## Air gripper for sheet-metal panels

**Who needs it**
- Press shops that carry panels from die to die on transfer bars or robot booms.
- They need a small air-driven gripper with two swinging jaws that takes a panel by its edge. Several grippers share one panel.

**What it must do**
- Carry 1.5 kg of panel at 3 g in any direction.
- Hold steel or aluminium sheet of 0.7 to 1.8 mm as delivered, and up to 3.5 mm after a bench adjustment without new parts. Marks at the edge are allowed, since it is trimmed later.
- Work on 3 to 6 bar, and keep hold of the panel if the air fails.
- Swing each jaw open by at least 75 degrees, so that a panel can be lowered past the head.
- Open or shut within 0.3 s.
- Let the panel's edge enter 12 to 23 mm from the jaw tips, set by hand.
- Report that a sheet is present.

**What it fits**
- A one-inch (25.4 mm) round split clamp, 45 mm long.
- G1/8 air connections for 5 mm tube.
- A 24 V PNP input through a four-pin M8 plug.

**Limits**
- Length 225 mm at any jaw position.
- Width 55 mm, without tubes and lead.
- Mass 0.8 kg.
- Drawing oil and metal splinters all day.

**Business**
- 1,200 a year.
- Parts and assembly: 180 euros at most.
- The maker is a small CNC machine shop that buys in its castings. All tooling together may cost 5,000 euros, and one fitter assembles at a bench.

## Design

**What the panel asks of the jaws**

At 3 g plus its own weight, 1.5 kg pulls with 1.5 × 9.81 × 4 = 59 N. Marks are allowed, so I use sharp teeth and count on 0.35 of the grip on each face. The pads must then press with 59 / 0.7 = 84 N. The hard case is 3 bar on thick sheet. The strength case is 6 bar on thin sheet, where I expect about 360 N at the pads. A regulator is to keep the closing air to 4 bar, but it can be set wrong.

**Why a plain lever is too weak**

The simplest head has a piston pulling directly on two levers. With 10.5 mm from pivot to pull and 37 mm to the pad's centre, 84 N at each pad needs 2 × 84 × 37 / 10.5 = 592 N. At 3 bar that is a bore of about 50 mm, which leaves 2.5 mm a side within the 55 mm width. It would also drop the panel when the air fails.

A toggle multiplies force and locks, but only near its straight position, and sheet thickness varies. It also adds links and pins to make and fit.

I choose a cam slot in each jaw, driven by a pin on the piston rod. Its shut end is a wedge of 3.5 degrees, 8.3 mm long. It rises 8.3 × tan 3.5° = 0.51 mm, or about 1.6 mm at each pad (37 / 11.7). From 0.7 to 1.8 mm sheet each pad needs 0.55 mm; the rest covers play and flexing.

A 26 mm bore with a 6.3 mm rod pulls 500 mm² × 0.5 MPa = 250 N at 5 bar. After seal drag and friction I estimate 700 N on each jaw's slot. As play and flexing are taken up, the pin runs back to about 14 mm behind the pivot, so 700 × 14 / 37 = 265 N at the pads on 0.8 mm sheet, or about 210 N at the 4 bar to which the closing air is to be regulated. At 3 bar on 2 mm sheet I estimate a holding force of 80 N. Both are still to be tested.

**Holding on without air**

The wedge stays put if friction beats its slope. Tan 3.5° is 0.061, and I expect 0.07 in moly paste. On 1.8 mm sheet the slot tilts to 4.1 degrees, or 0.072, so there the friction of the pin's guide must help. A steeper wedge would let go more easily but would lose this hold. A spring ahead of the piston would add length and fight the opening stroke.

**Opening past 75 degrees**

The pins run 3.5 mm off the rod's axis, and the pivots stand 14 mm off it, 22 mm ahead of the body. If the stroke ended with the pin under the pivot, the jaw would be only about 24 degrees open. So the pin carries on, comes back along the same slot and swings the jaw to about 85 degrees. This takes 26.3 mm of stroke. The teeth then stand about level with the front of the head. A second pair of pivot holes, with a second cushion, gives about half the opening.

**A cylinder that loads from the front**

Barrel and base block are one piece of 6061-T6, turned from bar and milled. A die casting would use up the tooling money. The shank's M3 screws sit on a 29 mm circle, so their holes would graze an open 26 mm bore. The rear is therefore a solid 5.2 mm wall, and rod, piston and gland go in from the front. The side plates trap the gland, which saves a ring and its groove.

Both G1/8 ports are on top. One feeds the rod side through a 0.9 mm orifice, which throttles both strokes. The other reaches the rear through a drilling in the barrel wall, plugged by two balls. The seals are nitrile because of the oil.

**A shank light enough for the boom**

The one-inch shank would weigh about 330 g in steel and weighs about 110 g in aluminium, so mass settles the material. A square spigot centres and clocks it. Four reliefs let the screws in beside the stem and still leave 52 mm of full round for the clamp.

**Side plates, guides and pins**

Two plates of 7075-T6, 21 mm apart, carry the pivots. They are one piece used both ways up, which serves the cost aim. Each has a blind groove in which a bronze bush on the cam pin slides, so the guides take side load off the rod. Pivots and cam pins are bought 5 mm hardened dowels. M4 screws hold the plates from behind the block and pass the barrel by 0.4 mm; an M5 head would hit it.

**Jaws and pads**

A jaw milled from solid starts as about 230 g of steel and ends near 75 g. At 2,400 a year an investment casting in 42CrMo4 wins, and one wax tool serves both jaws. After hardening, the wedge is ground together with the pivot bores.

The pads are separate, in O1 tool steel, so worn teeth cost a pad and not a jaw. Each sits on two 0.61 mm shims. With all four in, the gripper takes about 0.6 to 2 mm. Each one taken out adds 0.6 mm, up to about 4.4 mm.

**Finding the edge and seeing the sheet**

Slotted stop plates, laser-cut from spring steel, slide 16 mm on the outside of the side plates. An inductive sensor rides on the upper jaw, so its gap to a gripped sheet is the same at any thickness: 1.7 mm with that jaw's two shims in, 0.5 mm without them. It is a type with the same 3 mm range on steel and aluminium. Its eye stays over the sheet at every stop setting. The coiled lead takes up the swing.

**Assembly and service**

- Press in the balls, then build rod, gland and piston as a cartridge and push it in.
- Build each half of the head on its side plate, with pivot, bush and jaw in sight, and screw it on from behind.
- Fit stops, shank, elbows and tubes; test for leaks, force and signal.

For a new rod seal the piston screw comes out, and piston and gland slide off the rod. The lower jaw's shims slide out rearward with the pad screw slack. On the upper jaw the sensor is in the way, so that pad comes off.

**Check against the brief**

The changes named below, the regulator among them, are not yet in the model that follows, and each holds up its release.

- 1.5 kg at 3 g: missed; estimated 80 N against 59 N in the worst case. Friction grips are usually sized for twice the load, lest a panel fly off, so the bore must grow to 32 mm: 80 × 773 / 500 = 124 N against 2 × 59 = 118 N. That is only 5% over, on an estimate, so the grip must be measured before the bore is fixed. Barrel, base block and orifice grow with it, so width, mass and stroke time must be worked out again. The strength case grows too: at 6 bar, with the regulator set wrong, the pads would see 360 × 773 / 500 = 557 N, so jaws, pins and side plates must be checked for that.
- Sheet 0.7 to 1.8 mm, and 3.5 mm after adjustment: the geometry allows it; grip to be tested.
- Hold without air: missed. The wedge alone is still to be tested, most of all on 1.8 mm sheet, and so slim a margin could drop a panel. The rod-side port therefore also needs a pilot-operated check valve that traps the air, with a hand vent for service. The ports, now 13 mm apart, must spread to make room for the valve, and its cost must be added.
- Working on 3 to 6 bar: to be tested with old paste. A sheet gripped at 6 bar would need about 3.8 bar to let go. That is the price of the lock. So a regulator must come with the gripper, for the closing line at the press's valve. It is set to 4 bar and lets air back freely, which brings this down to 3.8 × 4 / 6 = 2.5 bar. At that setting the larger bore will pull about as hard as the present one at 6 bar.
- Opening 75 degrees: met, about 85.
- 0.3 s: to be tested; 26.3 mm at 125 mm/s takes 0.21 s with the present bore and orifice.
- Edge depth 12 to 23 mm: met, 10.5 to 26.5.
- Sheet signal: gap within range; to be tested on the press.
- Clamp, ports and plug: met; a 25.4 mm shank with 52 mm of full round for the 45 mm clamp, G1/8 ports with elbows for 5 mm tube, and a four-pin M8 plug with a 24 V PNP signal.
- Length 225 mm: met, 204 at the worst jaw angle.
- Width 55 mm: 49 over the stop screws with the present bore. The block grows by the same 6 mm as the bore, to 47, but the side plates must stay 10 mm thick: 21 + 2 × 10 + 2 × 4 = 49 over the screw heads. The plates' own screws pass the present barrel by 0.4 mm and would hit the larger one by 3 - 0.4 = 2.6 mm, so new places must be found for them.
- Mass 0.8 kg: estimated at 0.7 with the present bore. The larger one adds roughly 25 cm³ of aluminium, or 0.07 kg, which leaves about 30 g for the check valve, covers and wiper ring; to be worked out and weighed.
- Drawing oil and splinters: to be tested; the seals suit the oil, but the cam slots are open to splinters and nothing wipes the rod. The head needs covers that clear the swinging jaws, and the gland a wiper ring, before that test.
- 180 euros and 5,000 of tooling: not costed, and the regulator, check valve, covers and wiper ring must be counted in. One jaw casting, one side plate for both sides, bought dowels and laser-cut strip serve them.

The weak spot is friction: dry or dirty slots cut the grip, so the paste must be renewed.

design.py (build123d, millimetres) builds the pieces and their assembly, and ends with product, the parts list, where each made piece names the folder of its shop programs. Its other words: bodies: what moves as one, the first standing still; joins: how the copies of a body hold; joints: a tree, each at 0 in the pose drawn; holds_by: the pair that keeps a setting, or hand, or load; lifted: off the floor for this move; stops: copies that meet at the end of a range; loops: pins that close a linkage; followers: pushed along until they touch; cables: drawn only; order: each copy with the way it comes from, and how far; show: about six seconds of the product at work; stands: false if it is held, hung or bolted down; mounted: what a wall, door or bench holds; tube: a soft hose that may be pinched shut; pushed: stays until it is moved on; yearly: how many are made in a year; spec: the ratings, loads, sizes and flows of such a product; drives: what moves each axis; tools: tool points with their payload. Part 1 of 2:

FILE: design.py
"""Pneumatic cam gripper for sheet metal: one cylinder, two slotted jaws, a part sensor and a round shank.

The gripper's own frame has x along the rod toward the pads, y along the pins and z in the
opening direction. Its origin is the centre of the base block's front face.
"""
from math import cos, radians, sin, sqrt, tan

from build123d import *


AXIS_HEIGHT = 24.6
JAW_POSE = 7
EDGE = 0.4  # broken edges
LEAD_IN, SMALL_LEAD_IN = 0.3, 0.2  # chamfer at the mouth of a hole
DRILL_POINT = 140

# Threads: major diameter, pitch, tap drill, clearance drill
M3 = (3, 0.5, 2.5, 3.4)
M4 = (4, 0.7, 3.3, 4.5)
G1_8 = (9.728, 0.907, 8.8, None)  # ISO 228 pipe thread

# Body: base block and barrel in one piece
BLOCK, BLOCK_T = 41, 18.5
BOSS_W, BOSS_H, COVE_R = 26, 2.5, 2.3
BARREL_D, BARREL_L = 36, 38
BODY_L = BLOCK_T + BARREL_L
PORT_FACE = BLOCK / 2 + BOSS_H
PORT_X, PORT_Y = -11.5, 6.5
PORT_THREAD, PORT_DEPTH = 7.2, 8.8
FEED_D, FEED_Y = 0.9, 3.5  # from the near port to the rod side: this orifice throttles both strokes
BORE = 26
SEAT_D, SEAT_L = 27.2, 2  # for the gland's flange
SEAL_LEAD, SEAL_LEAD_L = 0.3, 1  # slope that an O-ring is pushed over
RELIEF_D, RELIEF_L = 26.8, 2  # lets the piston seal pass the feed hole uncut
END_GROOVE_D, END_GROOVE_W = 29.8, 2.5  # opens the rear chamber to the passage
PASSAGE_D, PASSAGE_R = 2.9, 15.7  # in the barrel wall, from the far port
PASSAGE_Z = sqrt(PASSAGE_R**2 - PORT_Y**2)
BALL_D, BALL_SUNK, BALL_PRESS, BALL_SEAT_L = 3, 2.2, 0.03, 3  # plugs both ends of the passage, in reamed seats
SPIGOT, SPIGOT_R, SPIGOT_L = 25.5, 2.5, 4.5  # a square that centres and clocks the shank, and brings the threads up to short screws
BALL_NOTCH = 4.4  # in the spigot's side
FOOT_FROM, FOOT_H, FOOT_R = 10.5, 0.8, 3  # corner pockets that take the side plates' feet
FACE_RELIEF = 0.2  # between the pockets, so that a side plate bears on its feet alone
TIE_AT, TIE_L = 15.5, 20  # side plate screws, from behind the block
TIE_SEAT, HEAD_BORE = 14.3, 7.4  # the counterbores leave 1.1 of wall to the ports
MOUNT_R, MOUNT_L = 14.5, 10  # shank screws
MOUNT_THREAD, MOUNT_DRILL = 5.8, 6.9

# Shank
SHANK_D, SHANK_L, SHANK_END = 25.4, 71, 0.8
FLANGE_T = 9.5
FLAT_AT, FLAT_L, RAMP_ANGLE = 10.7, 10, 14  # four reliefs, each long enough to take a whole screw from the side
SPIGOT_PLAY, SEAM = 0.06, 0.1  # the screws draw the socket's floor onto the spigot, and the seam stays open
SOCKET_DEPTH = SPIGOT_L - SEAM

# Piston, rod and gland
STROKE = 26.3
ROD_BORE, ROD_PLAY = 6.35, 0.05
ROD_D = ROD_BORE - ROD_PLAY
STUD_L, STUD_TIP, STUD_NECK_D, STUD_NECK_L, STUD_NECK_R = 6, 0.5, 3, 1.4, 0.5
ROD_THREAD, ROD_DRILL = 7.5, 8.8
PISTON_D, PISTON_T, PISTON_BOSS_D, PISTON_L = BORE - 0.1, 7.5, 14, 8.5
PISTON_PILOT, PISTON_GROOVE_AT, PILOT_GROOVE_AT = 5, 2.5, 1.2
PISTON_SCREW_L, SUNK_HEAD_D, SUNK_BY = 10, 6.72, 0.2  # at its usual 1.1 N m the rod's end bears on the piston with 120 MPa
RING_BORE, RING_CORD, GROOVE_D, GROOVE_W = 22.5, 2, 22.6, 2.5
CUSHION_D, CUSHION_HOLE, CUSHION_T = 16, 6, 1.5
GLAND_L, GLAND_PLAY, GLAND_GROOVE_AT, GLAND_LAND = 15, 0.06, 4.2, 8.5
GLAND_NOSE_D, GLAND_LIP_D = 21, 6.6
GLAND_END_PLAY = 0.2  # the side plates trap the flange without clamping it, and the air holds it against them
BUSH_D, BUSH_L, BUSH_DEPTH, BUSH_PRESS = 10, 4.5, 11, 0.05
ROD_RING_BORE, ROD_RING_CORD, ROD_GROOVE_D, ROD_GROOVE_W = 6, 1.5, 8.8, 2
ROD_GROOVE_AT = 12  # a groove of its own behind the bush, from which the rod seal is picked out
BORE_L = GLAND_L + CUSHION_T + STROKE + PISTON_L

# Drive block, cam pins and slide bushes
PIN_D, PIN_END, CAM_PIN_L, PIVOT_PIN_L = 5, 0.6, 16, 32
PIN_OVER = 0.008  # the middle of m6
CAM_PRESS, PIVOT_PRESS, PIN_SLIP, PIN_RUN = 0.01, 0.02, 0.02, 0.03  # how the reamed and ground holes differ from 5
PIN_DRILL_D, REAM_SHORT = 4.8, 0.5  # a dowel is pressed down onto the flat floor that the drill leaves
PIN_OFFSET, PIN_SHUT = 3.5, 5.2
CAM_PIN_DEPTH, VENT_D = 5.8, 2.5
DRIVE_W, DRIVE_R, DRIVE_FRONT, DRIVE_NECK = 6.8, 3.7, 4, 11.5
DRIVE_CORNER_R, DRIVE_ROOT_R = 1.5, 2.1
DRIVE_THREAD, DRIVE_DRILL = 7.1, 8.2
PIN_TIP = DRIVE_W / 2 - CAM_PIN_DEPTH + CAM_PIN_L
ROD_L = PIN_SHUT - DRIVE_NECK + BORE_L - PISTON_L + PISTON_PILOT
SLIDE_L, SLIDE_W, SLIDE_PLAY, SLIDE_T, SLIDE_CORNER = 7.5, 7, 0.05, 3.3, 1

# Side plates
GAP = 21
PLATE_L, PLATE_T, PLATE_R, PLATE_EDGE = 38, (BLOCK - GAP) / 2, 5, 0.7
GUIDE_FROM, GUIDE_TO, GUIDE_DEPTH, GUIDE_R = 0.8, 36.5, 3.5, 1.7  # blind groove for the slide bush
PIVOT_X, PIVOT_Z = 22, 14
SPARE_X, SPARE_Z = 6.3, 2.5  # second pivot, from the first: on it, with a second cushion, a jaw opens half as far
PIVOT_HOLES = [(PIVOT_X, PIVOT_Z), (PIVOT_X + SPARE_X, PIVOT_Z + SPARE_Z), (34.1, 16)]
PIVOT_DEPTH = 5.6
PIVOT_FITS = {-1: PIN_D - PIVOT_PRESS, 1: PIN_D + PIN_SLIP}  # a pivot pin is fast in the plate beside its jaw's lobe, and slips into the other
TIE_THREAD, TIE_DRILL, FOOT_PLAY = 8, 9.3, 0.05
STOP_THREAD, STOP_DRILL = 5.2, 6.3  # the screws end 0.5 short of the guide

# Stop plates
STOP_T, STOP_BACK, STOP_NECK, TONGUE_W = 1.9, 7.2, 26.4, 25
TONGUE_R, STOP_ROOT_R, STOP_PLAY = 4, 3, 0.3
STOP_SCREW_X, STOP_SCREW_Z, STOP_SCREW_L = 28.8, 7.8, 6
STOP_SLOT_W, STOP_TRAVEL = 4.6, 16

# Jaw, from its pivot
JAW_W, LOBE_FROM, JAW_FILLET = 20.7, 3.6, 0.76
JAW_TOP, JAW_REACH, NOSE = BLOCK / 2 - PIVOT_Z, 42.5, 9
KNUCKLE_R, HEEL_X, THROAT_R = 4, -3, 3.5
LOBE_R, BELLY_X, BELLY_R, LOBE_ROOT_R = 4.6, -1.6, 18, 4
WEB_FROM, WEB_TO, WEB_R = 2.8, 14.5, 3.2  # relief on the side without a lobe, which the other jaw's lobe passes by 0.8
SLOT_W = 5.2
SLOT_BIAS = (SLOT_W - PIN_D) / 2  # all of the slot's play lies on the opening side
PIN_LEVEL = 10.3  # where the cam pins stand when the unloaded pads are parallel
LOCK_ANGLE, LOCK_BACK, LOCK_FRONT = 3.5, 5.1, 3.2  # self-locking wedge behind and ahead of that place, ground after hardening
CAM_R, CAM_TURN, CAM_TAIL = 15, 20, 3.8  # the tail is long enough for either pivot
JAW_BEVEL, BEVEL_FROM, BEVEL_RUN = 1.5, 15, 6
PAD_SCREW_SEAT, PAD_SCREW_L = -1, 10

# Pads, each on two shims
PAD_L, PAD_H = 11, 6
SHEET = 1  # the pads lie flat on this thickness, and on one thicker by each shim that is taken out
SHIM_T, SHIMS, SHIM_PLAY, SHIM_R = 0.61, 2, 0.15, 0.4  # 24 gauge strip
KEY_W, KEY_H, KEY_PLAY, KEYWAY_DEPTH, KEYWAY_R = 7, 2.7, 0.06, 2.9, 3  # the key still reaches its groove through a third shim
KEY_BACK = 1.5  # room for the shims' bridge behind the key
HOLLOW_D, HOLLOW_DEPTH = 12.7, 1.9
TOOTH_PITCH, TOOTH_H, TOOTH_SKEW, TOOTH_ROWS = 2.1, 1, 30, 10  # crossed 90 degree grooves, which leave points 0.1 across
TOOTH_SHIFT = TOOTH_PITCH / 4  # sets the teeth of one pad between those of the other
PAD_X, PAD_TIPS = JAW_REACH - PAD_L / 2, SHEET / 2 - PIVOT_Z
PAD_BACK = PAD_TIPS + PAD_H
PAD_SEAT = PAD_BACK + SHIMS * SHIM_T

# Part sensor, from its screws under the upper jaw's arm
SENSOR_X, SENSOR_R, SENSOR_EDGE = 24.4, 2.5, 0.5
TAIL_W, TAIL_T, TAIL_END = 8.8, 5, -10  # the part that lies under the arm
HEAD_BACK, HEAD_FRONT, HEAD_TOP = -7.8, 3.2, 7.9  # the potted part beside the arm, just ahead of the side plate
HEAD_FROM, HEAD_TO = 10.6, 18.1  # it swings inside the far stop plate, with 0.5 to spare
FINGER_END, EYE_X, EYE_D = 17.5, 13, 6  # a finger carries the sensing face beside the pad, ahead of the stop plates at any setting
SENSOR_GAP = 1.7  # from that face to the sheet, and 0.5 without shims
SENSOR_FACE = PAD_TIPS + SENSOR_GAP + KNUCKLE_R
OUTLET_AT, OUTLET_WAY = Vector(15, 16, -4), Vector(-1, 1.4, 0).normalized()  # the lead leaves ahead of the stop plate, and passes it at any setting
OUTLET_D, OUTLET_L = 5, 5.5
POTTING_RIM, POTTING_DEPTH, LAMP_D = 1.2, 0.5, 1.4
SENSOR_SCREW_Y, SENSOR_SCREW_L, SENSOR_SEAT = 5, 6, 1.8
SENSOR_THREAD, SENSOR_DRILL = 5.2, 6.4
LEAD_D, COIL_R, COIL_PITCH, COIL_TURNS, COIL_LEAN = 3.8, 12, 4.7, 6, 2
COIL_AT = (-12.5, 42.5, -10.6)
TAG_FROM, TAG_L, TAG_W = (-63.5, 59, -6.5), 19, 20
TAG_TIE_W, TAG_TIE_END, TAG_TIE_TURN = 2, 8.5, -60  # the tie round the tag's front end, and its cut end
PLUG_TAIL, PLUG_L, PLUG_D, PLUG_NUT_L = (-83, 71, -13.5), 27, 10.5, 6.5
PLUG_WAY = Vector(-1, 0.2, -0.23).normalized()

# Air fittings: height of the arm, swivel angle, tube length
TUBE_D, TUBE_BORE, TUBE_STOP = 5, 3, 6
FITTING_HEX, FITTING_THREAD, FITTING_BORE = 10, 5.5, 3.5
NEAR_ARM, NEAR_SWIVEL, NEAR_TUBE_L, NEAR_TUBE_BOW = 19, 19, 56, 3
FAR_ARM, FAR_SWIVEL, FAR_TUBE_L = 14.5, 4, 61
NEAR_MOUTH, RELEASE_L, ELBOW_R = 13.5, 4.3, 4.5
NEAR_LEG_D, NEAR_HEXES, NEAR_FLATS = 8.6, [(0, 5), (6.5, 11)], 5
FAR_LEG_D, FAR_HEXES = 7.2, [(0, 5)]
NEAR_SLEEVE = [(-4.8, 9.2), (-5.4, 10.2), (1 - NEAR_MOUTH, 10.2), (-NEAR_MOUTH, 8.6)]
FAR_SLEEVE = [(-8, 9), (-8.4, 9.6), (-18.8, 9.6), (-20, 7.6), (-20, 6.2), (-21.2, 6.2), (-21.2, 8.6), (-22.6, 8.6), (-23.2, 7.4)]

# The cam slot's centre line, from the pivot: a wedge, an arc and a straight tail
LOCK_WAY = Vector(cos(radians(LOCK_ANGLE)), sin(radians(LOCK_ANGLE)))
LOCK_NORMAL = LOCK_WAY.rotate(Axis.Z, 90)
SLOT_LEVEL = Vector(PIN_LEVEL - PIVOT_X, PIN_OFFSET - PIVOT_Z)
SLOT_START, SLOT_KNEE = (SLOT_LEVEL + LOCK_WAY * along - LOCK_NORMAL * SLOT_BIAS for along in (-LOCK_BACK, LOCK_FRONT))
CAM_CENTRE = SLOT_LEVEL + LOCK_WAY * LOCK_FRONT + LOCK_NORMAL * CAM_R
JAW_SHUT, JAW_OPEN = -1.3, 86  # the flanks of the teeth meet; the stroke ends


def pin_x(opening):
    """Where the cam pins stand on the slot's arc when the jaws are open by this angle."""
    centre = CAM_CENTRE.rotate(Axis.Z, opening)
    return PIVOT_X + centre.X + sqrt(CAM_R**2 - (centre.Y - SLOT_LEVEL.Y) ** 2)


def corners(a, b):
    return [(i * a, j * b) for i, j in ((1, 1), (-1, 1), (-1, -1), (1, -1))]


MOUNT_HOLES = corners(MOUNT_R * cos(radians(45)), MOUNT_R * sin(radians(45)))
TIE_HOLES = corners(TIE_AT, TIE_AT)


def facing(origin, way):
    """A plane on a face, its z pointing out of the metal."""
    return Plane(origin, z_dir=way)


def rounded(points):
    """A polygon through (a, b) or (a, b, corner radius)."""
    with BuildSketch() as sketch:
        with BuildLine():
            Polyline(*[p[:2] for p in points], close=True)
        make_face()
        for a, b, radius in (p for p in points if len(p) == 3):
            fillet(sketch.vertices().sort_by_distance((a, b, 0))[0], radius)
    return sketch.sketch


def mirrored(half, flip_a=1, flip_b=-1):
    """A symmetric polygon from one half of its corners."""
    return rounded(half + [(flip_a * a, flip_b * b, *radius) for a, b, *radius in reversed(half)])


def turned(points, axis=Axis.X):
    """A solid of revolution through (place along the axis, diameter)."""
    with BuildPart() as part:
        with BuildSketch(Plane.XZ):
            with BuildLine():
                Polyline(*[(a, d / 2) if axis == Axis.X else (d / 2, a) for a, d in points], close=True)
            make_face()
        revolve(axis=axis)
    return part.part


def blind_hole(d, depth, drill_d, drill_depth, point=DRILL_POINT, lead_in=LEAD_IN):
    """A tapped or reamed hole below z = 0, with its lead-in and the drilled end under it."""
    tip = drill_depth + drill_d / 2 * tan(radians(90 - point / 2))
    return turned([(0, 0), (0, d + 2 * lead_in), (-lead_in, d), (-depth, d), (-depth, drill_d), (-drill_depth, drill_d), (-tip, 0)], Axis.Z)


def through_hole(d, length, top=LEAD_IN, bottom=LEAD_IN):
    """A hole from z = 0 down, chamfered at one mouth, both or neither."""
    upper = [(0, d + 2 * top), (-top, d)] if top else [(0, d)]
    lower = [(bottom - length, d), (-length, d + 2 * bottom)] if bottom else [(-length, d)]
    return turned([(0, 0), *upper, *lower, (-length, 0)], Axis.Z)


def dowel_hole(d, depth):
    """A reamed hole below z = 0 with a flat floor."""
    return blind_hole(d, depth - REAM_SHORT, PIN_DRILL_D, depth, point=180)


def spigot_outline(play=0.0):
    """The body's spigot, or with play the shank's socket."""
    with BuildSketch() as sketch:
        RectangleRounded(SPIGOT + play, SPIGOT + play, SPIGOT_R + play / 2)
    return sketch.sketch


def block_outline():
    """Across the rod: a square, with the port boss rising from it in two coves."""
    return mirrored([(BLOCK / 2, -BLOCK / 2), (BLOCK / 2, BLOCK / 2), (BOSS_W / 2, BLOCK / 2, COVE_R), (BOSS_W / 2, PORT_FACE)], -1, 1)


def bore_profile():
    """The bore from the block's front face to its floor, as (x, diameter)."""
    relief_from, relief_to = PORT_X + RELIEF_L / 2, PORT_X - RELIEF_L / 2
    slope = SEAL_LEAD_L * (RELIEF_D - BORE) / 2 / SEAL_LEAD
    return [(0, SEAT_D + 2 * SMALL_LEAD_IN), (-SMALL_LEAD_IN, SEAT_D), (-SEAT_L, SEAT_D), (-SEAT_L, BORE + 2 * SEAL_LEAD), (-SEAT_L - SEAL_LEAD_L, BORE),
            (relief_from + slope, BORE), (relief_from, RELIEF_D), (relief_to, RELIEF_D), (relief_to - slope, BORE), (-BORE_L, BORE)]


def make_body():
    with BuildPart() as body:
        with BuildSketch(Plane.YZ):
            add(block_outline())
        extrude(amount=-BLOCK_T)
        add(turned([(-BLOCK_T, 0), (-BLOCK_T, BARREL_D), (EDGE - BODY_L, BARREL_D), (-BODY_L, BARREL_D - 2 * EDGE), (-BODY_L, 0)]))
        add(turned([(0, 0), *bore_profile(), (-BORE_L, 0)]), mode=Mode.SUBTRACT)
        with BuildSketch(Plane.YZ.offset(-BORE_L)):
            Circle(END_GROOVE_D / 2)
        extrude(amount=END_GROOVE_W, mode=Mode.SUBTRACT)
        # Pockets for the side plates' feet, the relief between them, and the screws that hold them
        with BuildSketch(Plane.YZ):
            with Locations(*corners(GAP / 2 + BLOCK / 2, FOOT_FROM + BLOCK / 2)):
                RectangleRounded(BLOCK, BLOCK, FOOT_R)
        extrude(amount=-FOOT_H, mode=Mode.SUBTRACT)
        with BuildSketch(Plane.YZ):
            with GridLocations(GAP + BLOCK, 0, 2, 1):
                Rectangle(BLOCK, BLOCK)
        extrude(amount=-FACE_RELIEF, mode=Mode.SUBTRACT)
        with BuildSketch(Plane.YZ):
            with Locations(*TIE_HOLES):
                Circle(M4[3] / 2)
        extrude(amount=-BLOCK_T, mode=Mode.SUBTRACT)
        with BuildSketch(Plane.YZ.offset(-BLOCK_T)):
            with Locations(*TIE_HOLES):
                Circle(HEAD_BORE / 2)
        extrude(amount=BLOCK_T - TIE_SEAT, mode=Mode.SUBTRACT)
        # Rear face: spigot and tapped holes for the shank
        with BuildSketch(Plane.YZ.offset(-BODY_L)):
            add(spigot_outline())
        extrude(amount=-SPIGOT_L)
        chamfer(body.faces().sort_by(Axis.X)[0].edges(), EDGE)
        with BuildSketch(Plane.YZ.offset(-BODY_L)):
            with Locations((PORT_Y, PASSAGE_Z)):
                Circle(BALL_NOTCH / 2)
        extrude(amount=-SPIGOT_L, mode=Mode.SUBTRACT)
        with Locations(facing((-BODY_L - SPIGOT_L, 0, 0), (-1, 0, 0))):
            with Locations(*MOUNT_HOLES):
                add(blind_hole(M3[0], MOUNT_THREAD, M3[2], MOUNT_DRILL), mode=Mode.SUBTRACT)
        # Air: two G1/8 ports; the near one shuts the jaws, the far one opens them
        with Locations((PORT_X, -PORT_Y, PORT_FACE), (PORT_X, PORT_Y, PORT_FACE)):
            add(blind_hole(G1_8[0], PORT_THREAD, G1_8[2], PORT_DEPTH, point=180), mode=Mode.SUBTRACT)
        with BuildSketch(Plane.XY):
            with Locations((PORT_X, -FEED_Y)):
                Circle(FEED_D / 2)
        extrude(amount=PORT_FACE, mode=Mode.SUBTRACT)
        with Locations(facing((0, PORT_Y, PASSAGE_Z), (1, 0, 0))):
            add(through_hole(PASSAGE_D, BODY_L, 0, 0), mode=Mode.SUBTRACT)
            add(through_hole(BALL_D - BALL_PRESS, BALL_SEAT_L, SMALL_LEAD_IN, 0), mode=Mode.SUBTRACT)
        with Locations(facing((-BODY_L, PORT_Y, PASSAGE_Z), (-1, 0, 0))):
            add(through_hole(BALL_D - BALL_PRESS, BALL_SEAT_L, 0, 0), mode=Mode.SUBTRACT)
    return body.part


def shank_profile():
    """From the foot's face at x = 0 to the free end, as (x, diameter)."""
    end = -FLANGE_T - SHANK_L
    return [(0, BARREL_D - 2 * EDGE), (-EDGE, BARREL_D), (EDGE - FLANGE_T, BARREL_D), (-FLANGE_T, BARREL_D - 2 * EDGE),
            (-FLANGE_T, SHANK_D), (end + SHANK_END, SHANK_D), (end, SHANK_D - 2 * SHANK_END)]


def make_shank():
    flat_end, rise = -FLANGE_T - FLAT_L, SHANK_D / 2 + 1 - FLAT_AT
    with BuildPart() as shank:
        add(turned([(0, 0), *shank_profile(), (-FLANGE_T - SHANK_L, 0)]))
        for angle in range(45, 360, 90):
            with BuildSketch(Plane.XZ.rotated((angle, 0, 0))):
                add(rounded([(-FLANGE_T, FLAT_AT), (-FLANGE_T, FLAT_AT + rise), (flat_end - rise / tan(radians(RAMP_ANGLE)), FLAT_AT + rise), (flat_end, FLAT_AT)]))
            extrude(amount=SHANK_D / 2, both=True, mode=Mode.SUBTRACT)
        with BuildSketch(Plane.YZ):
            add(spigot_outline(SPIGOT_PLAY))
        extrude(amount=-SOCKET_DEPTH, mode=Mode.SUBTRACT)
        with BuildSketch(Plane.YZ):
            with Locations(*MOUNT_HOLES):
                Circle(M3[3] / 2)
        extrude(amount=-FLANGE_T, mode=Mode.SUBTRACT)
    return shank.part


def gland_outside():
    """From the nose to the flange, as (x, diameter), without the ring's groove."""
    land, flange, shoulder = BORE - GLAND_PLAY, SEAT_D - 2 * GLAND_PLAY, GLAND_END_PLAY - SEAT_L
    return [(-GLAND_L, GLAND_NOSE_D - 2 * EDGE), (EDGE - GLAND_L, GLAND_NOSE_D), (-GLAND_LAND, GLAND_NOSE_D), (-GLAND_LAND, land - 2 * EDGE),
            (EDGE - GLAND_LAND, land), (shoulder, land), (shoulder, flange), (0, flange)]


def gland_inside():
    """From the front: the bush's seat, down to its shoulder."""
    return [(0, BUSH_D + 2 * EDGE), (-EDGE, BUSH_D), (-BUSH_DEPTH, BUSH_D), (-BUSH_DEPTH, GLAND_LIP_D)]


def ring_groove(x):
    """The outside groove of a 22.5 x 2 O-ring, behind x."""
    return turned([(x, GROOVE_D), (x, SEAT_D), (x - GROOVE_W, SEAT_D), (x - GROOVE_W, GROOVE_D)])


def rod_groove(x):
    """The inside groove of a 6 x 1.5 O-ring on the rod, behind x."""
    return turned([(x, 0), (x, ROD_GROOVE_D), (x - ROD_GROOVE_W, ROD_GROOVE_D), (x - ROD_GROOVE_W, 0)])


def make_gland():
    with BuildPart() as gland:
        add(turned([*gland_outside(), *gland_inside(), (-GLAND_L, GLAND_LIP_D)]))
        add(ring_groove(-GLAND_GROOVE_AT), mode=Mode.SUBTRACT)
        add(rod_groove(-ROD_GROOVE_AT), mode=Mode.SUBTRACT)
    return gland.part


def make_rod_bush():
    with BuildPart() as bush:
        with BuildSketch(Plane.YZ):
            Circle((BUSH_D + BUSH_PRESS) / 2)
            Circle(ROD_BORE / 2, mode=Mode.SUBTRACT)
        extrude(amount=BUSH_L)
        chamfer(bush.faces().sort_by(Axis.X)[-1].edges(), LEAD_IN)
        chamfer(bush.faces().sort_by(Axis.X)[0].outer_wire().edges(), SMALL_LEAD_IN)
    return bush.part


def piston_outside():
    """From the front face to the boss that lets air behind the piston, as (x, diameter)."""
    return [(0, PISTON_D - 2 * EDGE), (-EDGE, PISTON_D), (EDGE - PISTON_T, PISTON_D), (-PISTON_T, PISTON_D - 2 * EDGE), (-PISTON_T, PISTON_BOSS_D), (-PISTON_L, PISTON_BOSS_D)]


def make_piston():
    with BuildPart() as piston:
        add(turned([(0, 0), *piston_outside(), (-PISTON_L, 0)]))
        add(ring_groove(-PISTON_GROOVE_AT), mode=Mode.SUBTRACT)
        with Locations(facing((0, 0, 0), (1, 0, 0))):
            add(through_hole(ROD_BORE, PISTON_PILOT, bottom=0), mode=Mode.SUBTRACT)
        add(rod_groove(-PILOT_GROOVE_AT), mode=Mode.SUBTRACT)
        with Locations(facing((-PISTON_L, 0, 0), (-1, 0, 0))):
            add(through_hole(M3[3], PISTON_L, (SUNK_HEAD_D - M3[3]) / 2 + SUNK_BY, 0), mode=Mode.SUBTRACT)
    return piston.part


def make_piston_rod():
    """Its shoulder, which meets the drive block, is at x = 0."""
    with BuildPart() as rod:
        add(turned([(STUD_L, 0), (STUD_L, STUD_NECK_D), (STUD_L - STUD_TIP, M4[0]), (0, M4[0]), (0, ROD_D - 2 * LEAD_IN),
                    (-LEAD_IN, ROD_D), (SEAL_LEAD_L - ROD_L, ROD_D), (-ROD_L, ROD_D - 2 * SEAL_LEAD), (-ROD_L, 0)]))
        with BuildSketch(Plane.XZ):
            add(rounded([(0, ROD_D), (0, STUD_NECK_D / 2, STUD_NECK_R), (STUD_NECK_L, STUD_NECK_D / 2, STUD_NECK_R), (STUD_NECK_L, ROD_D)]))
        revolve(axis=Axis.X, mode=Mode.SUBTRACT)
        with Locations(facing((-ROD_L, 0, 0), (-1, 0, 0))):
            add(blind_hole(M3[0], ROD_THREAD, M3[2], ROD_DRILL, lead_in=SMALL_LEAD_IN), mode=Mode.SUBTRACT)
    return rod.part


def make_cushion():
    with BuildPart() as cushion:
        with BuildSketch():
            Circle(CUSHION_D / 2)
            Circle(CUSHION_HOLE / 2, mode=Mode.SUBTRACT)
        extrude(amount=CUSHION_T)
    return cushion.part


def drive_outline(root_r=DRIVE_ROOT_R):
    """Seen along the pins: the head that holds them slopes at 45 degrees, clear of the jaws' knuckles, to the neck that takes the rod."""
    top, shoulder = PIN_OFFSET + DRIVE_R, -DRIVE_R * tan(radians(45 / 2))
    return mirrored([(DRIVE_FRONT, top, DRIVE_CORNER_R), (shoulder, top, DRIVE_R), (shoulder - top + DRIVE_W / 2, DRIVE_W / 2, root_r), (-DRIVE_NECK, DRIVE_W / 2)])


def make_drive_block():
    with BuildPart() as block:
        with BuildSketch(Plane.XZ):
            add(drive_outline())
        extrude(amount=DRIVE_W / 2, both=True)
        chamfer(block.faces().filter_by(Axis.Y).edges(), EDGE)
        # One blind seat from each side, with a hole that vents it and takes a drift
        with Locations(*[facing((0, -side * DRIVE_W / 2, side * PIN_OFFSET), (0, -side, 0)) for side in (1, -1)]):
            add(dowel_hole(PIN_D - CAM_PRESS, CAM_PIN_DEPTH), mode=Mode.SUBTRACT)
            add(through_hole(VENT_D, DRIVE_W, 0, 0), mode=Mode.SUBTRACT)
        with Locations(facing((-DRIVE_NECK, 0, 0), (-1, 0, 0))):
            add(blind_hole(M4[0], DRIVE_THREAD, M4[2], DRIVE_DRILL, point=180), mode=Mode.SUBTRACT)
    return block.part


def slide_outline():
    with BuildSketch() as sketch:
        Rectangle(SLIDE_L, SLIDE_W - SLIDE_PLAY)
        chamfer(sketch.vertices(), SLIDE_CORNER)
    return sketch.sketch


def make_slide_bush():
    with BuildPart() as bush:
        extrude(slide_outline(), amount=SLIDE_T)
        chamfer(bush.faces().sort_by(Axis.Z)[0].edges(), LEAD_IN)
        with Locations((0, 0, SLIDE_T)):
            add(through_hole(PIN_D + PIN_RUN, SLIDE_T, LEAD_IN, 0), mode=Mode.SUBTRACT)
    return bush.part


def plate_outline():
    return rounded([(-FOOT_H, -BLOCK / 2), (PLATE_L, -BLOCK / 2, PLATE_R), (PLATE_L, BLOCK / 2, PLATE_R), (-FOOT_H, BLOCK / 2)])


def stop_outline(play=0.0, front=PLATE_L, half_height=BLOCK / 2):
    """The stop plate, or with play and longer edges the recess that it slides in."""
    half = [(front, half_height, PLATE_R), (STOP_NECK - play, half_height), (STOP_NECK - play, TONGUE_W / 2 + play, STOP_ROOT_R - play), (STOP_BACK - play, TONGUE_W / 2 + play, TONGUE_R + play)]
    return mirrored(half)


def guide_outline():
    with BuildSketch() as sketch:
        with Locations(((GUIDE_FROM + GUIDE_TO) / 2, -PIN_OFFSET)):
            RectangleRounded(GUIDE_TO - GUIDE_FROM, SLIDE_W, GUIDE_R)
    return sketch.sketch


def foot_outline(side):
    """A foot of the side plate, seen from the front; it runs out past the plate's edges."""
    inner = FOOT_FROM + FOOT_PLAY
    return rounded([(0, side * inner, FOOT_R + FOOT_PLAY), (BLOCK / 2, side * inner), (BLOCK / 2, side * BLOCK), (0, side * BLOCK)])


def make_side_plate():
    """Its inner face is y = 0. The near plate is the same piece, turned over about the rod."""
    with BuildPart() as plate:
        with BuildSketch(Plane.XZ):
            add(plate_outline())
        extrude(amount=-PLATE_T)
        chamfer(plate.faces().sort_by(Axis.Y)[0].edges().sort_by(Axis.X)[1:], PLATE_EDGE)
        with BuildSketch(Plane.YZ):
            Rectangle(BLOCK, 2 * BLOCK)
            add([foot_outline(1), foot_outline(-1)], mode=Mode.SUBTRACT)
        extrude(amount=-FOOT_H, mode=Mode.SUBTRACT)
        with BuildSketch(Plane.XZ.offset(-PLATE_T)):
            add(stop_outline(STOP_PLAY, 2 * PLATE_L, BLOCK))
        extrude(amount=STOP_T, mode=Mode.SUBTRACT)
        with BuildSketch(Plane.XZ):
            add(guide_outline())
        extrude(amount=-GUIDE_DEPTH, mode=Mode.SUBTRACT)
        chamfer(plate.faces().sort_by(Axis.Y)[0].inner_wires()[0].edges(), LEAD_IN)
        for side, d in PIVOT_FITS.items():
            with Locations(*[facing((x, 0, side * z), (0, -1, 0)) for x, z in PIVOT_HOLES]):
                add(dowel_hole(d, PIVOT_DEPTH), mode=Mode.SUBTRACT)
        with Locations(*[facing((STOP_SCREW_X, PLATE_T - STOP_T, side * STOP_SCREW_Z), (0, 1, 0)) for side in (1, -1)]):
            add(blind_hole(M4[0], STOP_THREAD, M4[2], STOP_DRILL), mode=Mode.SUBTRACT)
        with Locations(*[facing((-FOOT_H, TIE_AT - GAP / 2, side * TIE_AT), (-1, 0, 0)) for side in (1, -1)]):
            add(blind_hole(M4[0], TIE_THREAD, M4[2], TIE_DRILL), mode=Mode.SUBTRACT)
    return plate.part


def stop_slot(side):
    with BuildSketch() as sketch:
        with Locations((STOP_SCREW_X - STOP_TRAVEL / 2, side * STOP_SCREW_Z)):
            SlotCenterToCenter(STOP_TRAVEL, STOP_SLOT_W)
    return sketch.sketch


def make_stop_plate():
    with BuildPart() as plate:
        with BuildSketch():
            add(stop_outline())
            add([stop_slot(1), stop_slot(-1)], mode=Mode.SUBTRACT)
        extrude(amount=STOP_T)
    return plate.part


def arm_outline(seat=PAD_SEAT):
    """The jaw's arm from the knuckle round the pivot to the nose."""
    pad_back = JAW_REACH - PAD_L
    throat = pad_back - sqrt(THROAT_R**2 - (THROAT_R + KNUCKLE_R + PAD_SEAT) ** 2)
    step = [(pad_back, seat)] if seat != PAD_SEAT else []
    with BuildSketch() as sketch:
        with BuildLine():
            Polyline((pad_back, PAD_SEAT), *step, (JAW_REACH, seat), (JAW_REACH, JAW_TOP - NOSE), (JAW_REACH - NOSE, JAW_TOP), (HEEL_X, JAW_TOP), (-KNUCKLE_R, 0))
            RadiusArc((-KNUCKLE_R, 0), (0, -KNUCKLE_R), -KNUCKLE_R)
            Line((0, -KNUCKLE_R), (throat, -KNUCKLE_R))
            RadiusArc((throat, -KNUCKLE_R), (pad_back, PAD_SEAT), THROAT_R)
        make_face()
    return sketch.sketch


def lobe_outline():
    """The thin lobe that holds the cam slot; it rises into the arm at 45 degrees."""
    heel, bottom = Vector(HEEL_X, JAW_TOP), SLOT_START.Y - LOBE_R
    reach = SLOT_START - heel
    back = reach.rotate(Axis.Z, -Vector(sqrt(reach.length**2 - LOBE_R**2), LOBE_R).get_angle(Vector(1, 0)))
    tail, root = heel + back * ((bottom - JAW_TOP) / back.Y), BELLY_X - KNUCKLE_R - bottom
    return rounded([(HEEL_X, JAW_TOP), (tail.X, bottom, LOBE_R), (BELLY_X, bottom, BELLY_R), (root, -KNUCKLE_R, LOBE_ROOT_R), (WEB_TO, -KNUCKLE_R), (WEB_TO, JAW_TOP)])


def lobe_relief():
    """What is taken off beside the lobe, to let the drive block and the other jaw's lobe pass."""
    with BuildSketch() as sketch:
        with BuildLine():
            RadiusArc((-KNUCKLE_R, 0), (0, -KNUCKLE_R), -KNUCKLE_R)
            Polyline((0, -KNUCKLE_R), (WEB_TO, -KNUCKLE_R), (WEB_TO, -BLOCK), (-BLOCK, -BLOCK), (-BLOCK, 2 * JAW_TOP), (2 * HEEL_X + KNUCKLE_R, 2 * JAW_TOP), (-KNUCKLE_R, 0))
        make_face()
    return sketch.sketch


def web_relief():
    """What is taken off the side without a lobe, which ends round the spare pivot hole."""
    under = SPARE_Z - KNUCKLE_R
    with BuildSketch() as sketch:
        add(rounded([(SPARE_X, BLOCK), (-BLOCK, BLOCK), (-BLOCK, -BLOCK), (WEB_TO, -BLOCK), (WEB_TO, under, WEB_R), (SPARE_X, under)]))
        with Locations((SPARE_X, SPARE_Z)):
            Circle(KNUCKLE_R, mode=Mode.SUBTRACT)
    return sketch.sketch


def relief(sketch, floor):
    """The room of a relief from y = floor to the jaw's plain side, with a radius at its foot."""
    with BuildPart() as room:
        with BuildSketch(Plane.XZ.offset(-floor)):
            add(sketch)
        extrude(amount=-JAW_W)
        fillet(room.faces().sort_by(Axis.Y)[0].edges(), JAW_FILLET)
    return room.part


def slot_line():
    with BuildLine() as line:
        Line(SLOT_START, SLOT_KNEE)
        arc = CenterArc(CAM_CENTRE, CAM_R + SLOT_BIAS, LOCK_ANGLE - 90, CAM_TURN - LOCK_ANGLE)
        PolarLine(arc @ 1, CAM_TAIL, CAM_TURN)
    return line.wire()


def slot_outline(width):
    with BuildSketch() as sketch:
        SlotArc(slot_line(), width)
    return sketch.sketch


def jaw_blank(stock=0.0):
    """The jaw as it is cast, with stock on its sides and on the pad's seat."""
    with BuildPart() as blank:
        with BuildSketch(Plane.XZ):
            add([arm_outline(PAD_SEAT - stock), lobe_outline()])
        extrude(amount=JAW_W / 2 + stock, both=True)
        add(relief(lobe_relief(), stock - LOBE_FROM), mode=Mode.SUBTRACT)
        add(relief(web_relief(), WEB_FROM), mode=Mode.SUBTRACT)
    return blank.part


def keyway_outline():
    """The groove for the pad's key: open at the nose, and round at its rear end."""
    return mirrored([(JAW_REACH + KEY_W, KEY_W / 2), (JAW_REACH - PAD_L + KEY_BACK - KEYWAY_R, KEY_W / 2, KEYWAY_R)])


def make_lower_jaw():
    """About its pivot, with its outer face up; it is fitted turned over about the rod."""
    with BuildPart() as jaw:
        add(jaw_blank())
        with BuildSketch(Plane.XZ):
            add(slot_outline(SLOT_W))
        extrude(amount=JAW_W / 2, mode=Mode.SUBTRACT)
        with Locations(facing((0, -JAW_W / 2, 0), (0, -1, 0)), facing((SPARE_X, -JAW_W / 2, SPARE_Z), (0, -1, 0))):
            add(through_hole(PIN_D + PIN_RUN, JAW_W, bottom=0), mode=Mode.SUBTRACT)
        # Pad seat with its key groove, and the screw from the outer face
        with BuildSketch(Plane.XY.offset(PAD_SEAT)):
            add(keyway_outline())
        extrude(amount=KEYWAY_DEPTH, mode=Mode.SUBTRACT)
        with Locations((PAD_X, 0, JAW_TOP)):
            CounterBoreHole(M4[3] / 2, HEAD_BORE / 2, JAW_TOP - PAD_SCREW_SEAT)
        # Bevels along the outer edges, which run out before the side plates
        for side in (1, -1):
            for x, cut in ((BEVEL_FROM - BEVEL_RUN / 3, -JAW_BEVEL / 3), (BEVEL_FROM + BEVEL_RUN, JAW_BEVEL), (JAW_REACH, JAW_BEVEL)):
                with BuildSketch(Plane.YZ.offset(x)):
                    add(rounded([(side * (JAW_W / 2 - cut - 1), JAW_TOP + 1), (side * (JAW_W / 2 + 1), JAW_TOP + 1), (side * (JAW_W / 2 + 1), JAW_TOP - cut - 1)]))
            loft(ruled=True, mode=Mode.SUBTRACT)
    return jaw.part


def make_upper_jaw():
    """The same casting, tapped for the sensor."""
    with BuildPart() as jaw:
        add(make_lower_jaw())
        with Locations(*[facing((SENSOR_X, side * SENSOR_SCREW_Y, -KNUCKLE_R), (0, 0, -1)) for side in (1, -1)]):
            add(blind_hole(M3[0], SENSOR_THREAD, M3[2], SENSOR_DRILL), mode=Mode.SUBTRACT)
    return jaw.part


def key_outline():
    with BuildSketch() as sketch:
        with Locations((KEY_BACK / 2, 0)):
            Rectangle(PAD_L - KEY_BACK, KEY_W - KEY_PLAY)
    return sketch.sketch


def make_pad():
    """Its seat is z = 0: two fields of diamond teeth, a hollow between them, a key below."""
    with BuildPart() as pad:
        Box(PAD_L, JAW_W, PAD_H, align=(Align.CENTER, Align.CENTER, Align.MIN))
        extrude(key_outline(), amount=-KEY_H)
        chamfer(pad.faces().sort_by(Axis.Z)[0].edges(), LEAD_IN)
        for side in (1, -1):
            with BuildSketch(Plane.XZ.rotated((0, 0, side * TOOTH_SKEW))):
                with Locations((side * TOOTH_SHIFT, PAD_H)):
                    with GridLocations(TOOTH_PITCH, 0, TOOTH_ROWS, 1):
                        add(rounded([(0, -TOOTH_H), (TOOTH_H + 0.1, 0.1), (-TOOTH_H - 0.1, 0.1)]))
            extrude(amount=JAW_W, both=True, mode=Mode.SUBTRACT)
        with Locations((0, 0, PAD_H - HOLLOW_DEPTH + HOLLOW_D / 2)):
            Cylinder(HOLLOW_D / 2, 2 * PAD_L, rotation=(0, 90, 0), mode=Mode.SUBTRACT)
        with Locations(facing((0, 0, -KEY_H), (0, 0, -1))):
            add(through_hole(M4[0], PAD_H + KEY_H, bottom=0), mode=Mode.SUBTRACT)
    return pad.part


def shim_outline():
    """A fork round the pad's key: it slides out rearward once the pad screw is slack."""
    inner = KEY_W / 2 + SHIM_PLAY
    return mirrored([(-PAD_L / 2, JAW_W / 2), (PAD_L / 2, JAW_W / 2), (PAD_L / 2, inner, SHIM_R), (KEY_BACK - SHIM_PLAY - PAD_L / 2, inner, SHIM_R)][::-1])


def make_pad_shim():
    with BuildPart() as shim:
        with BuildSketch():
            add(shim_outline())
        extrude(amount=SHIM_T)
    return shim.part


# Bought parts


def make_cap_screw(thread, length):
    """ISO 4762."""
    d, (head, key) = thread[0], {3: (5.5, 2.5), 4: (7, 3)}[thread[0]]
    with BuildPart() as screw:
        add(turned([(d, 0), (d, head * 0.9), (d * 0.9, head), (0, head), (0, d), (d * 0.12 - length, d), (-length, d * 0.77), (-length, 0)], Axis.Z))
        with BuildSketch(Plane.XY.offset(d)):
            RegularPolygon(key / 2, 6, major_radius=False)
        extrude(amount=-0.55 * d, mode=Mode.SUBTRACT)
    return screw.part


def make_piston_screw():
    """ISO 10642 M3."""
    with BuildPart() as screw:
        add(turned([(0, 0), (0, SUNK_HEAD_D), ((M3[0] - SUNK_HEAD_D) / 2, M3[0]), (0.3 - PISTON_SCREW_L, M3[0]), (-PISTON_SCREW_L, 2.4), (-PISTON_SCREW_L, 0)], Axis.Z))
        with BuildSketch():
            RegularPolygon(1, 6, major_radius=False)
        extrude(amount=-1.32, mode=Mode.SUBTRACT)
    return screw.part


def make_dowel(length):
    with BuildPart() as dowel:
        Cylinder((PIN_D + PIN_OVER) / 2, length, align=(Align.CENTER, Align.CENTER, Align.MIN))
        chamfer(dowel.edges().filter_by(GeomType.CIRCLE), PIN_END)
    return dowel.part


def make_o_ring(bore, cord):
    with BuildPart() as ring:
        Torus((bore + cord) / 2, cord / 2)
    return ring.part


def make_ball():
    with BuildPart() as ball:
        Sphere(BALL_D / 2)
    return ball.part


def elbow_bend(height, d, arm):
    """A round leg that rises from the port and turns toward -x."""
    with BuildPart() as bend:
        with BuildLine(Plane.XZ):
            FilletPolyline((0, 0), (0, height), (-arm, height), radius=ELBOW_R)
        with BuildSketch():
            Circle(d / 2)
        sweep()
    return bend.part


def elbow_body(height, leg_d, hexes, sleeve, flats=0):
    """A swivel push-in elbow with an R1/8 stud; sleeve is its tube end as (x, diameter)."""
    with BuildPart() as elbow:
        add(elbow_bend(height, leg_d, TUBE_STOP + 3))
        add(turned([(0, 0), (0, G1_8[0]), (0.6 - FITTING_THREAD, G1_8[0]), (-FITTING_THREAD, G1_8[0] - 1.2), (-FITTING_THREAD, 0)], Axis.Z))
        for low, high in hexes:
            with BuildSketch(Plane.XY.offset(low)):
                RegularPolygon(FITTING_HEX / 2, 6, major_radius=False, rotation=20)
                Circle(FITTING_HEX * 0.56, mode=Mode.INTERSECT)
            extrude(amount=high - low)
        if flats:
            with Locations((-flats / 2, 0, height - flats / 3)):
                Box(flats, leg_d + EDGE, flats)
        with Locations((0, 0, height)):
            add(turned([(sleeve[0][0], 0), *sleeve, (sleeve[-1][0], 0)]))
        add(elbow_bend(height, FITTING_BORE, TUBE_STOP + 1), mode=Mode.SUBTRACT)
        Cylinder(FITTING_BORE / 2, FITTING_THREAD, align=(Align.CENTER, Align.CENTER, Align.MAX), mode=Mode.SUBTRACT)
        with BuildSketch(Plane.YZ.offset(-TUBE_STOP)):
            with Locations((0, height)):
                Circle(TUBE_D / 2)
        extrude(amount=-FAR_TUBE_L, mode=Mode.SUBTRACT)
    return elbow.part


def make_near_elbow():
    return elbow_body(NEAR_ARM, NEAR_LEG_D, NEAR_HEXES, NEAR_SLEEVE, NEAR_FLATS)


def make_far_elbow():
    return elbow_body(FAR_ARM, FAR_LEG_D, FAR_HEXES, FAR_SLEEVE)


def make_release_ring():
    with BuildPart() as ring:
        add(turned([(0, TUBE_D), (0, 7), (-1.7, 7), (-1.7, 9), (-2.2, 9.8), (0.6 - RELEASE_L, 9.8), (-RELEASE_L, 8.6), (-RELEASE_L, TUBE_D)]))
    return ring.part


def make_tube(length, bow=0.0):
    """A cut length of air line, straight where the elbow holds it."""
    straight = NEAR_MOUTH + RELEASE_L + 1
    with BuildPart() as tube:
        with BuildLine():
            Line((-TUBE_STOP, 0, 0), (-straight if bow else -length, 0, 0))
            if bow:
                TangentArc((-straight, 0, 0), (-length, bow, bow), tangent=(-1, 0, 0))
        with BuildSketch(Plane.YZ.offset(-TUBE_STOP)):
            Circle(TUBE_D / 2)
            Circle(TUBE_BORE / 2, mode=Mode.SUBTRACT)
        sweep()
    return tube.part


def make_sensor():
    """A potted proximity switch; its seat on the arm is z = 0, and it looks down beside the pad."""
    middle = (HEAD_FROM + HEAD_TO) / 2
    with BuildPart() as sensor:
        with BuildSketch():
            add(rounded([(HEAD_BACK, HEAD_FROM), (FINGER_END, HEAD_FROM, 1), (FINGER_END, HEAD_TO, SENSOR_R), (HEAD_BACK, HEAD_TO, 1)]))
        extrude(amount=SENSOR_FACE)
        with BuildSketch():
            add(rounded([(HEAD_BACK, HEAD_FROM), (HEAD_FRONT, HEAD_FROM), (HEAD_FRONT, HEAD_TO, SENSOR_R), (HEAD_BACK, HEAD_TO, 1)]))
        extrude(amount=HEAD_TOP)
        chamfer([*sensor.faces().sort_by(Axis.Z)[0].edges(), *sensor.faces().sort_by(Axis.Z)[-1].edges()], SENSOR_EDGE)
        with BuildSketch():
            add(mirrored([(TAIL_W / 2, TAIL_END, SENSOR_R), (TAIL_W / 2, HEAD_FROM)], -1, 1))
        extrude(amount=-TAIL_T)
        chamfer(sensor.faces().filter_by(Axis.Z).sort_by(Axis.Y)[0].edges().sort_by(Axis.Y)[:-1], SENSOR_EDGE)
        with BuildSketch(Plane(OUTLET_AT, z_dir=OUTLET_WAY)):
            Circle(OUTLET_D / 2)
        extrude(amount=OUTLET_L)
        # Potting with the signal lamp, sensing face, screw holes
        with BuildSketch(Plane.XY.offset(HEAD_TOP)):
            with Locations(((HEAD_BACK + HEAD_FRONT) / 2, middle)):
                RectangleRounded(HEAD_FRONT - HEAD_BACK - 2 * POTTING_RIM, HEAD_TO - HEAD_FROM - 2 * POTTING_RIM, SENSOR_R - POTTING_RIM)
        extrude(amount=-POTTING_DEPTH, mode=Mode.SUBTRACT)
        with Locations((HEAD_BACK + POTTING_RIM + LAMP_D * 0.6, middle + LAMP_D / 2, HEAD_TOP - POTTING_DEPTH)):
            Cylinder(LAMP_D / 2, 2 * POTTING_DEPTH)
        with Locations((EYE_X, middle, SENSOR_FACE)):
            Cylinder(EYE_D / 2, 0.2, mode=Mode.SUBTRACT)
        with Locations(*[facing((0, side * SENSOR_SCREW_Y, -TAIL_T), (0, 0, -1)) for side in (1, -1)]):
            CounterBoreHole(M3[3] / 2, 3, TAIL_T - SENSOR_SEAT)
    return sensor.part


def make_plug():
    """The moulded body of an M8 plug, from its tail at x = 0, with four pins and a key."""
    nose = PLUG_L - PLUG_NUT_L
    ribs = [(x + dx, PLUG_D - sunk) for x in (11, 13.5) for dx, sunk in ((0, 0), (0.3, 0.9), (0.9, 0.9), (1.2, 0))]
    with BuildPart() as plug:
        add(turned([(0, LEAD_D), (0, 6), (3.5, 8), (5, PLUG_D), *ribs, (nose, PLUG_D), (nose, 6), (PLUG_L - 1.5, 6), (PLUG_L - 1.5, 6.6), (PLUG_L, 6.6), (PLUG_L, 5), (nose + 1, 5), (nose + 1, 0), (6, 0), (6, LEAD_D)]))
        with BuildSketch(Plane.YZ.offset(nose + 1)):
            with Locations((-1.5, -0.5), (-0.8, 1.2), (0.8, 1.2), (1.5, -0.5)):
                Circle(0.5)
            with Locations((0, -2.3)):
                Rectangle(1, 1)
        extrude(amount=4.5)
    return plug.part


def make_plug_nut():
    with BuildPart() as nut:
        add(turned([(0, 6), (0, PLUG_D - 0.8), (0.5, PLUG_D), (3.5, PLUG_D), (4, PLUG_D - 1), (4, 8), (PLUG_NUT_L - 0.5, 8), (PLUG_NUT_L, 7.4), (PLUG_NUT_L, 6.6), (PLUG_NUT_L - 1.5, 6.6), (PLUG_NUT_L - 1.5, 6)]))
        with BuildSketch(Plane.YZ):
            with PolarLocations(PLUG_D / 2 + 0.15, 20):
                Circle(0.45)
        extrude(amount=4, mode=Mode.SUBTRACT)
    return nut.part


def make_tag():
    """A clear marker flag, folded round the lead and held by its tie."""
    with BuildPart() as tag:
        with BuildSketch(Plane.YZ):
            Circle(LEAD_D / 2 + 0.6)
            with Locations((-2.5, 0)):
                Rectangle(TAG_W, 0.8)
            Circle(LEAD_D / 2, mode=Mode.SUBTRACT)
        extrude(amount=TAG_L)
        with BuildSketch(Plane.YZ.rotated((TAG_TIE_TURN, 0, 0))):
            Circle(LEAD_D / 2 + 1.2)
            with Locations((TAG_TIE_END / 2, 0)):
                Rectangle(TAG_TIE_END, 1.6)
            with Locations((LEAD_D, 0)):
                Rectangle(3, 3.5)
            Circle(LEAD_D / 2, mode=Mode.SUBTRACT)
        extrude(amount=TAG_TIE_W)
    return tag.part


# Places
PIN_X = pin_x(JAW_POSE)
OUT = PIN_X - PIN_SHUT  # how far the piston stands from its rear stop
ROD_X = PIN_X - DRIVE_NECK
PISTON_X = ROD_X - ROD_L + PISTON_PILOT
SHANK_X = -BODY_L - SEAM
ORIGIN = Location((0, 0, AXIS_HEIGHT))
UPRIGHT, OVER = ORIGIN, ORIGIN * Rot(180, 0, 0)  # most of the head is one set of pieces, used both ways up
UPPER, LOWER = (half * Location((PIVOT_X, 0, PIVOT_Z), (0, -JAW_POSE, 0)) for half in (UPRIGHT, OVER))
FORWARD, REARWARD, NEARWARD, FARWARD, DOWN = Rot(0, 90, 0), Rot(0, -90, 0), Rot(90, 0, 0), Rot(-90, 0, 0), Rot(180, 0, 0)
NEAR_PORT = ORIGIN * Location((PORT_X, -PORT_Y, PORT_FACE), (0, 0, -NEAR_SWIVEL))
FAR_PORT = ORIGIN * Location((PORT_X, PORT_Y, PORT_FACE), (0, 0, -FAR_SWIVEL))
SENSOR = UPPER * Pos(SENSOR_X, 0, -KNUCKLE_R)
TAG_WAY = (Vector(PLUG_TAIL) - Vector(TAG_FROM)).normalized()
TAG = ORIGIN * Plane(TAG_FROM, x_dir=TAG_WAY, z_dir=TAG_WAY.cross(Vector(0, 0, 1).cross(TAG_WAY))).location
PLUG = ORIGIN * Plane(PLUG_TAIL, x_dir=PLUG_WAY, z_dir=PLUG_WAY.cross(Vector(0, 0, 1).cross(PLUG_WAY))).location


def at(x, y, z, place=ORIGIN):
    return [round(v, 3) for v in (place * Pos(x, y, z)).position]


def coil_point(angle):
    turn, (x, y, z) = radians(angle), COIL_AT
    return Vector(at(x - COIL_PITCH * angle / 360 + COIL_LEAN * cos(turn + radians(45)), y - COIL_R * cos(turn), z + COIL_R * sin(turn)))

if __name__ == "__main__":
    plate, pad, shim, stop, slide = make_side_plate(), make_pad(), make_pad_shim(), make_stop_plate(), make_slide_bush()
    ring, rod_ring = make_o_ring(RING_BORE, RING_CORD), make_o_ring(ROD_RING_BORE, ROD_RING_CORD)
    ball, cam_pin, pivot_pin = make_ball(), make_dowel(CAM_PIN_L), make_dowel(PIVOT_PIN_L)
    tie_screw, stop_screw, pad_screw = make_cap_screw(M4, TIE_L), make_cap_screw(M4, STOP_SCREW_L), make_cap_screw(M4, PAD_SCREW_L)
    shank_screw, sensor_screw = make_cap_screw(M3, MOUNT_L), make_cap_screw(M3, SENSOR_SCREW_L)
    assembly = Compound(children=[
        ORIGIN * make_body(),  # Cylinder body-1
        *[ORIGIN * Pos(x, PORT_Y, PASSAGE_Z) * ball for x in (-BALL_SUNK, BALL_SUNK - BODY_L)],  # Passage ball
        ORIGIN * Pos(SHANK_X, 0, 0) * make_shank(),  # Shank-1
        *[ORIGIN * Pos(SHANK_X - FLANGE_T, y, z) * REARWARD * shank_screw for y, z in MOUNT_HOLES],  # Shank screw
        ORIGIN * make_gland(),  # Gland-1
        ORIGIN * Pos(-GLAND_GROOVE_AT - GROOVE_W / 2, 0, 0) * FORWARD * ring,  # Gland seal-1
        ORIGIN * Pos(-BUSH_DEPTH, 0, 0) * make_rod_bush(),  # Rod bush-1
        ORIGIN * Pos(-ROD_GROOVE_AT - ROD_GROOVE_W / 2, 0, 0) * FORWARD * rod_ring,  # Rod seal-1
        ORIGIN * Pos(PISTON_X, 0, 0) * make_piston(),  # Piston-1
        ORIGIN * Pos(PISTON_X - PISTON_GROOVE_AT - GROOVE_W / 2, 0, 0) * FORWARD * ring,  # Piston seal-1
        ORIGIN * Pos(PISTON_X - PILOT_GROOVE_AT - ROD_GROOVE_W / 2, 0, 0) * FORWARD * rod_ring,  # Pilot seal-1
        ORIGIN * Pos(PISTON_X - PISTON_L + SUNK_BY, 0, 0) * REARWARD * make_piston_screw(),  # Piston screw-1
        ORIGIN * Pos(PISTON_X, 0, 0) * FORWARD * make_cushion(),  # Cushion-1
        ORIGIN * Pos(ROD_X, 0, 0) * make_piston_rod(),  # Piston rod-1
        ORIGIN * Pos(PIN_X, 0, 0) * make_drive_block(),  # Drive block-1
        *[half * Pos(PIN_X, -PIN_TIP, PIN_OFFSET) * FARWARD * cam_pin for half in (UPRIGHT, OVER)],  # Cam pin
        *[half * Pos(PIN_X, -GAP / 2 - GUIDE_DEPTH + 0.1, PIN_OFFSET) * FARWARD * slide for half in (UPRIGHT, OVER)],  # Slide bush
        *[half * Pos(0, GAP / 2, 0) * plate for half in (OVER, UPRIGHT)],  # Side plate
        *[ORIGIN * Pos(-TIE_SEAT, y, z) * REARWARD * tie_screw for y, z in TIE_HOLES],  # Side plate screw
        *[half * Pos(PIVOT_X, -GAP / 2 - PIVOT_DEPTH, PIVOT_Z) * FARWARD * pivot_pin for half in (UPRIGHT, OVER)],  # Pivot pin
        UPPER * make_upper_jaw(),  # Upper jaw-1
        LOWER * make_lower_jaw(),  # Lower jaw-1
        *[side * Pos(PAD_X, 0, PAD_BACK + k * SHIM_T) * shim for side in (UPPER, LOWER) for k in range(SHIMS)],  # Pad shim
        *[side * Pos(PAD_X, 0, PAD_BACK) * DOWN * pad for side in (UPPER, LOWER)],  # Pad
        *[side * Pos(PAD_X, 0, PAD_SCREW_SEAT) * pad_screw for side in (UPPER, LOWER)],  # Pad screw
        *[half * Pos(0, STOP_T - BLOCK / 2, 0) * NEARWARD * stop for half in (UPRIGHT, OVER)],  # Stop plate
        *[half * Pos(STOP_SCREW_X, -BLOCK / 2, z) * NEARWARD * stop_screw for half in (UPRIGHT, OVER) for z in (STOP_SCREW_Z, -STOP_SCREW_Z)],  # Stop plate screw
        NEAR_PORT * make_near_elbow(),  # Near elbow-1
        NEAR_PORT * Pos(-NEAR_MOUTH, 0, NEAR_ARM) * make_release_ring(),  # Release ring-1
        NEAR_PORT * Pos(0, 0, NEAR_ARM) * make_tube(NEAR_TUBE_L, NEAR_TUBE_BOW),  # Near tube-1
        FAR_PORT * make_far_elbow(),  # Far elbow-1
        FAR_PORT * Pos(0, 0, FAR_ARM) * make_tube(FAR_TUBE_L),  # Far tube-1
        SENSOR * make_sensor(),  # Part sensor-1
        *[SENSOR * Pos(0, y, -SENSOR_SEAT) * DOWN * sensor_screw for y in (SENSOR_SCREW_Y, -SENSOR_SCREW_Y)],  # Sensor screw
        TAG * make_tag(),  # Lead tag-1
        PLUG * make_plug(),  # Plug-1
        PLUG * Pos(PLUG_L - PLUG_NUT_L, 0, 0) * make_plug_nut(),  # Plug nut-1
    ])

X, Y, Z = [1, 0, 0], [0, 1, 0], [0, 0, 1]
BACK, NEAR = [-1, 0, 0], [0, -1, 0]
JAW_UP = [-sin(radians(JAW_POSE)), 0, cos(radians(JAW_POSE))]
JAW_DOWN = [JAW_UP[0], 0, -JAW_UP[2]]
SLIDES = {name: at(PIN_X, -(GAP + GUIDE_DEPTH) / 2, PIN_OFFSET, half) for name, half in (("near slide", UPRIGHT), ("far slide", OVER))}
# At 5 bar each cam pin pulls 117 N after the seals' drag. The wedge, in moly paste (friction 0.07), makes that 700 N on the lobe
# and 270 N at the pads on 0.8 sheet (290 on 0.6, 200 on 2). Without air it holds at any friction over 0.05. It lets go at 150 N
# of the 249 N push, and still does at a static friction of 0.14. The slots are greased through the open top and bottom.
# With all four shims it grips 0.6 to 2 sheet. Each shim taken out adds 0.6, up to 4.4; a fifth and a sixth take up wear.
# Play and flexing give way 0.45 at the pads, so the piston would bottom only at no thickness: on 0.6 sheet 2.5 of stroke is left,
# which is 0.6 at the pads. The second pivot locks as well, up to 2; it leaves 0.25, so sheet under 0.8 takes a fifth shim there.
GRIP = 360  # newtons at the pads, at 6 bar on the thinnest sheet
NEAR_ELBOW = "swivel push-in elbow R1/8 for 5 mm tube, 10 bar, with release ring"
SENSOR_PLUG = "moulded plug M8 x 1, 4 pins, A-coded, 30 V 3 A"
STUD = [{"male": True, "d": G1_8[0], "pitch": G1_8[1], "from": [0, 0, 0], "to": [0, 0, -FITTING_THREAD]}]


def way(place, x, y, z):
    return list(Vector(at(x, y, z, place)) - place.position)


product = {
    "name": "Pneumatic cam gripper for sheet metal",
    "yearly": 1200,
    "pieces": {
        "Cylinder body": {"folder": "cylinder_body", "material": "aluminium 6061-T6", "finish": "aluminium"},
        "Shank": {"folder": "shank", "material": "aluminium 6061-T6", "finish": "aluminium"},
        "Gland": {"folder": "gland", "material": "aluminium 6061-T6", "finish": "aluminium"},
        "Rod bush": {"folder": "rod_bush", "material": "phosphor bronze", "finish": "bronze"},
        "Piston": {"folder": "piston", "material": "aluminium 6061-T6", "finish": "aluminium"},
        "Piston rod": {"folder": "piston_rod", "material": "stainless steel 303", "finish": "stainless steel",
                       "threads": [{"male": True, "d": M4[0], "pitch": M4[1], "from": [STUD_NECK_L, 0, 0], "to": [STUD_L, 0, 0]}]},
        "Cushion": {"folder": "cushion", "material": "rubber NBR", "finish": "black rubber"},
        "Drive block": {"folder": "drive_block", "material": "alloy steel 42CrMo4", "finish": "blackened steel",
                        "threads": [{"male": False, "d": M4[0], "pitch": M4[1], "from": [-DRIVE_NECK, 0, 0], "to": [DRIVE_THREAD - DRIVE_NECK, 0, 0]}]},
        "Slide bush": {"folder": "slide_bush", "material": "phosphor bronze", "finish": "bronze"},
        "Side plate": {"folder": "side_plate", "material": "aluminium 7075-T6", "finish": "#542a2c anodised aluminium"},
        "Upper jaw": {"folder": "upper_jaw", "material": "alloy steel 42CrMo4", "finish": "blackened steel"},
        "Lower jaw": {"folder": "lower_jaw", "material": "alloy steel 42CrMo4", "finish": "blackened steel"},
        "Pad": {"folder": "pad", "material": "tool steel O1", "finish": "steel"},
        "Pad shim": {"folder": "pad_shim", "material": "spring steel", "finish": "blackened steel"},
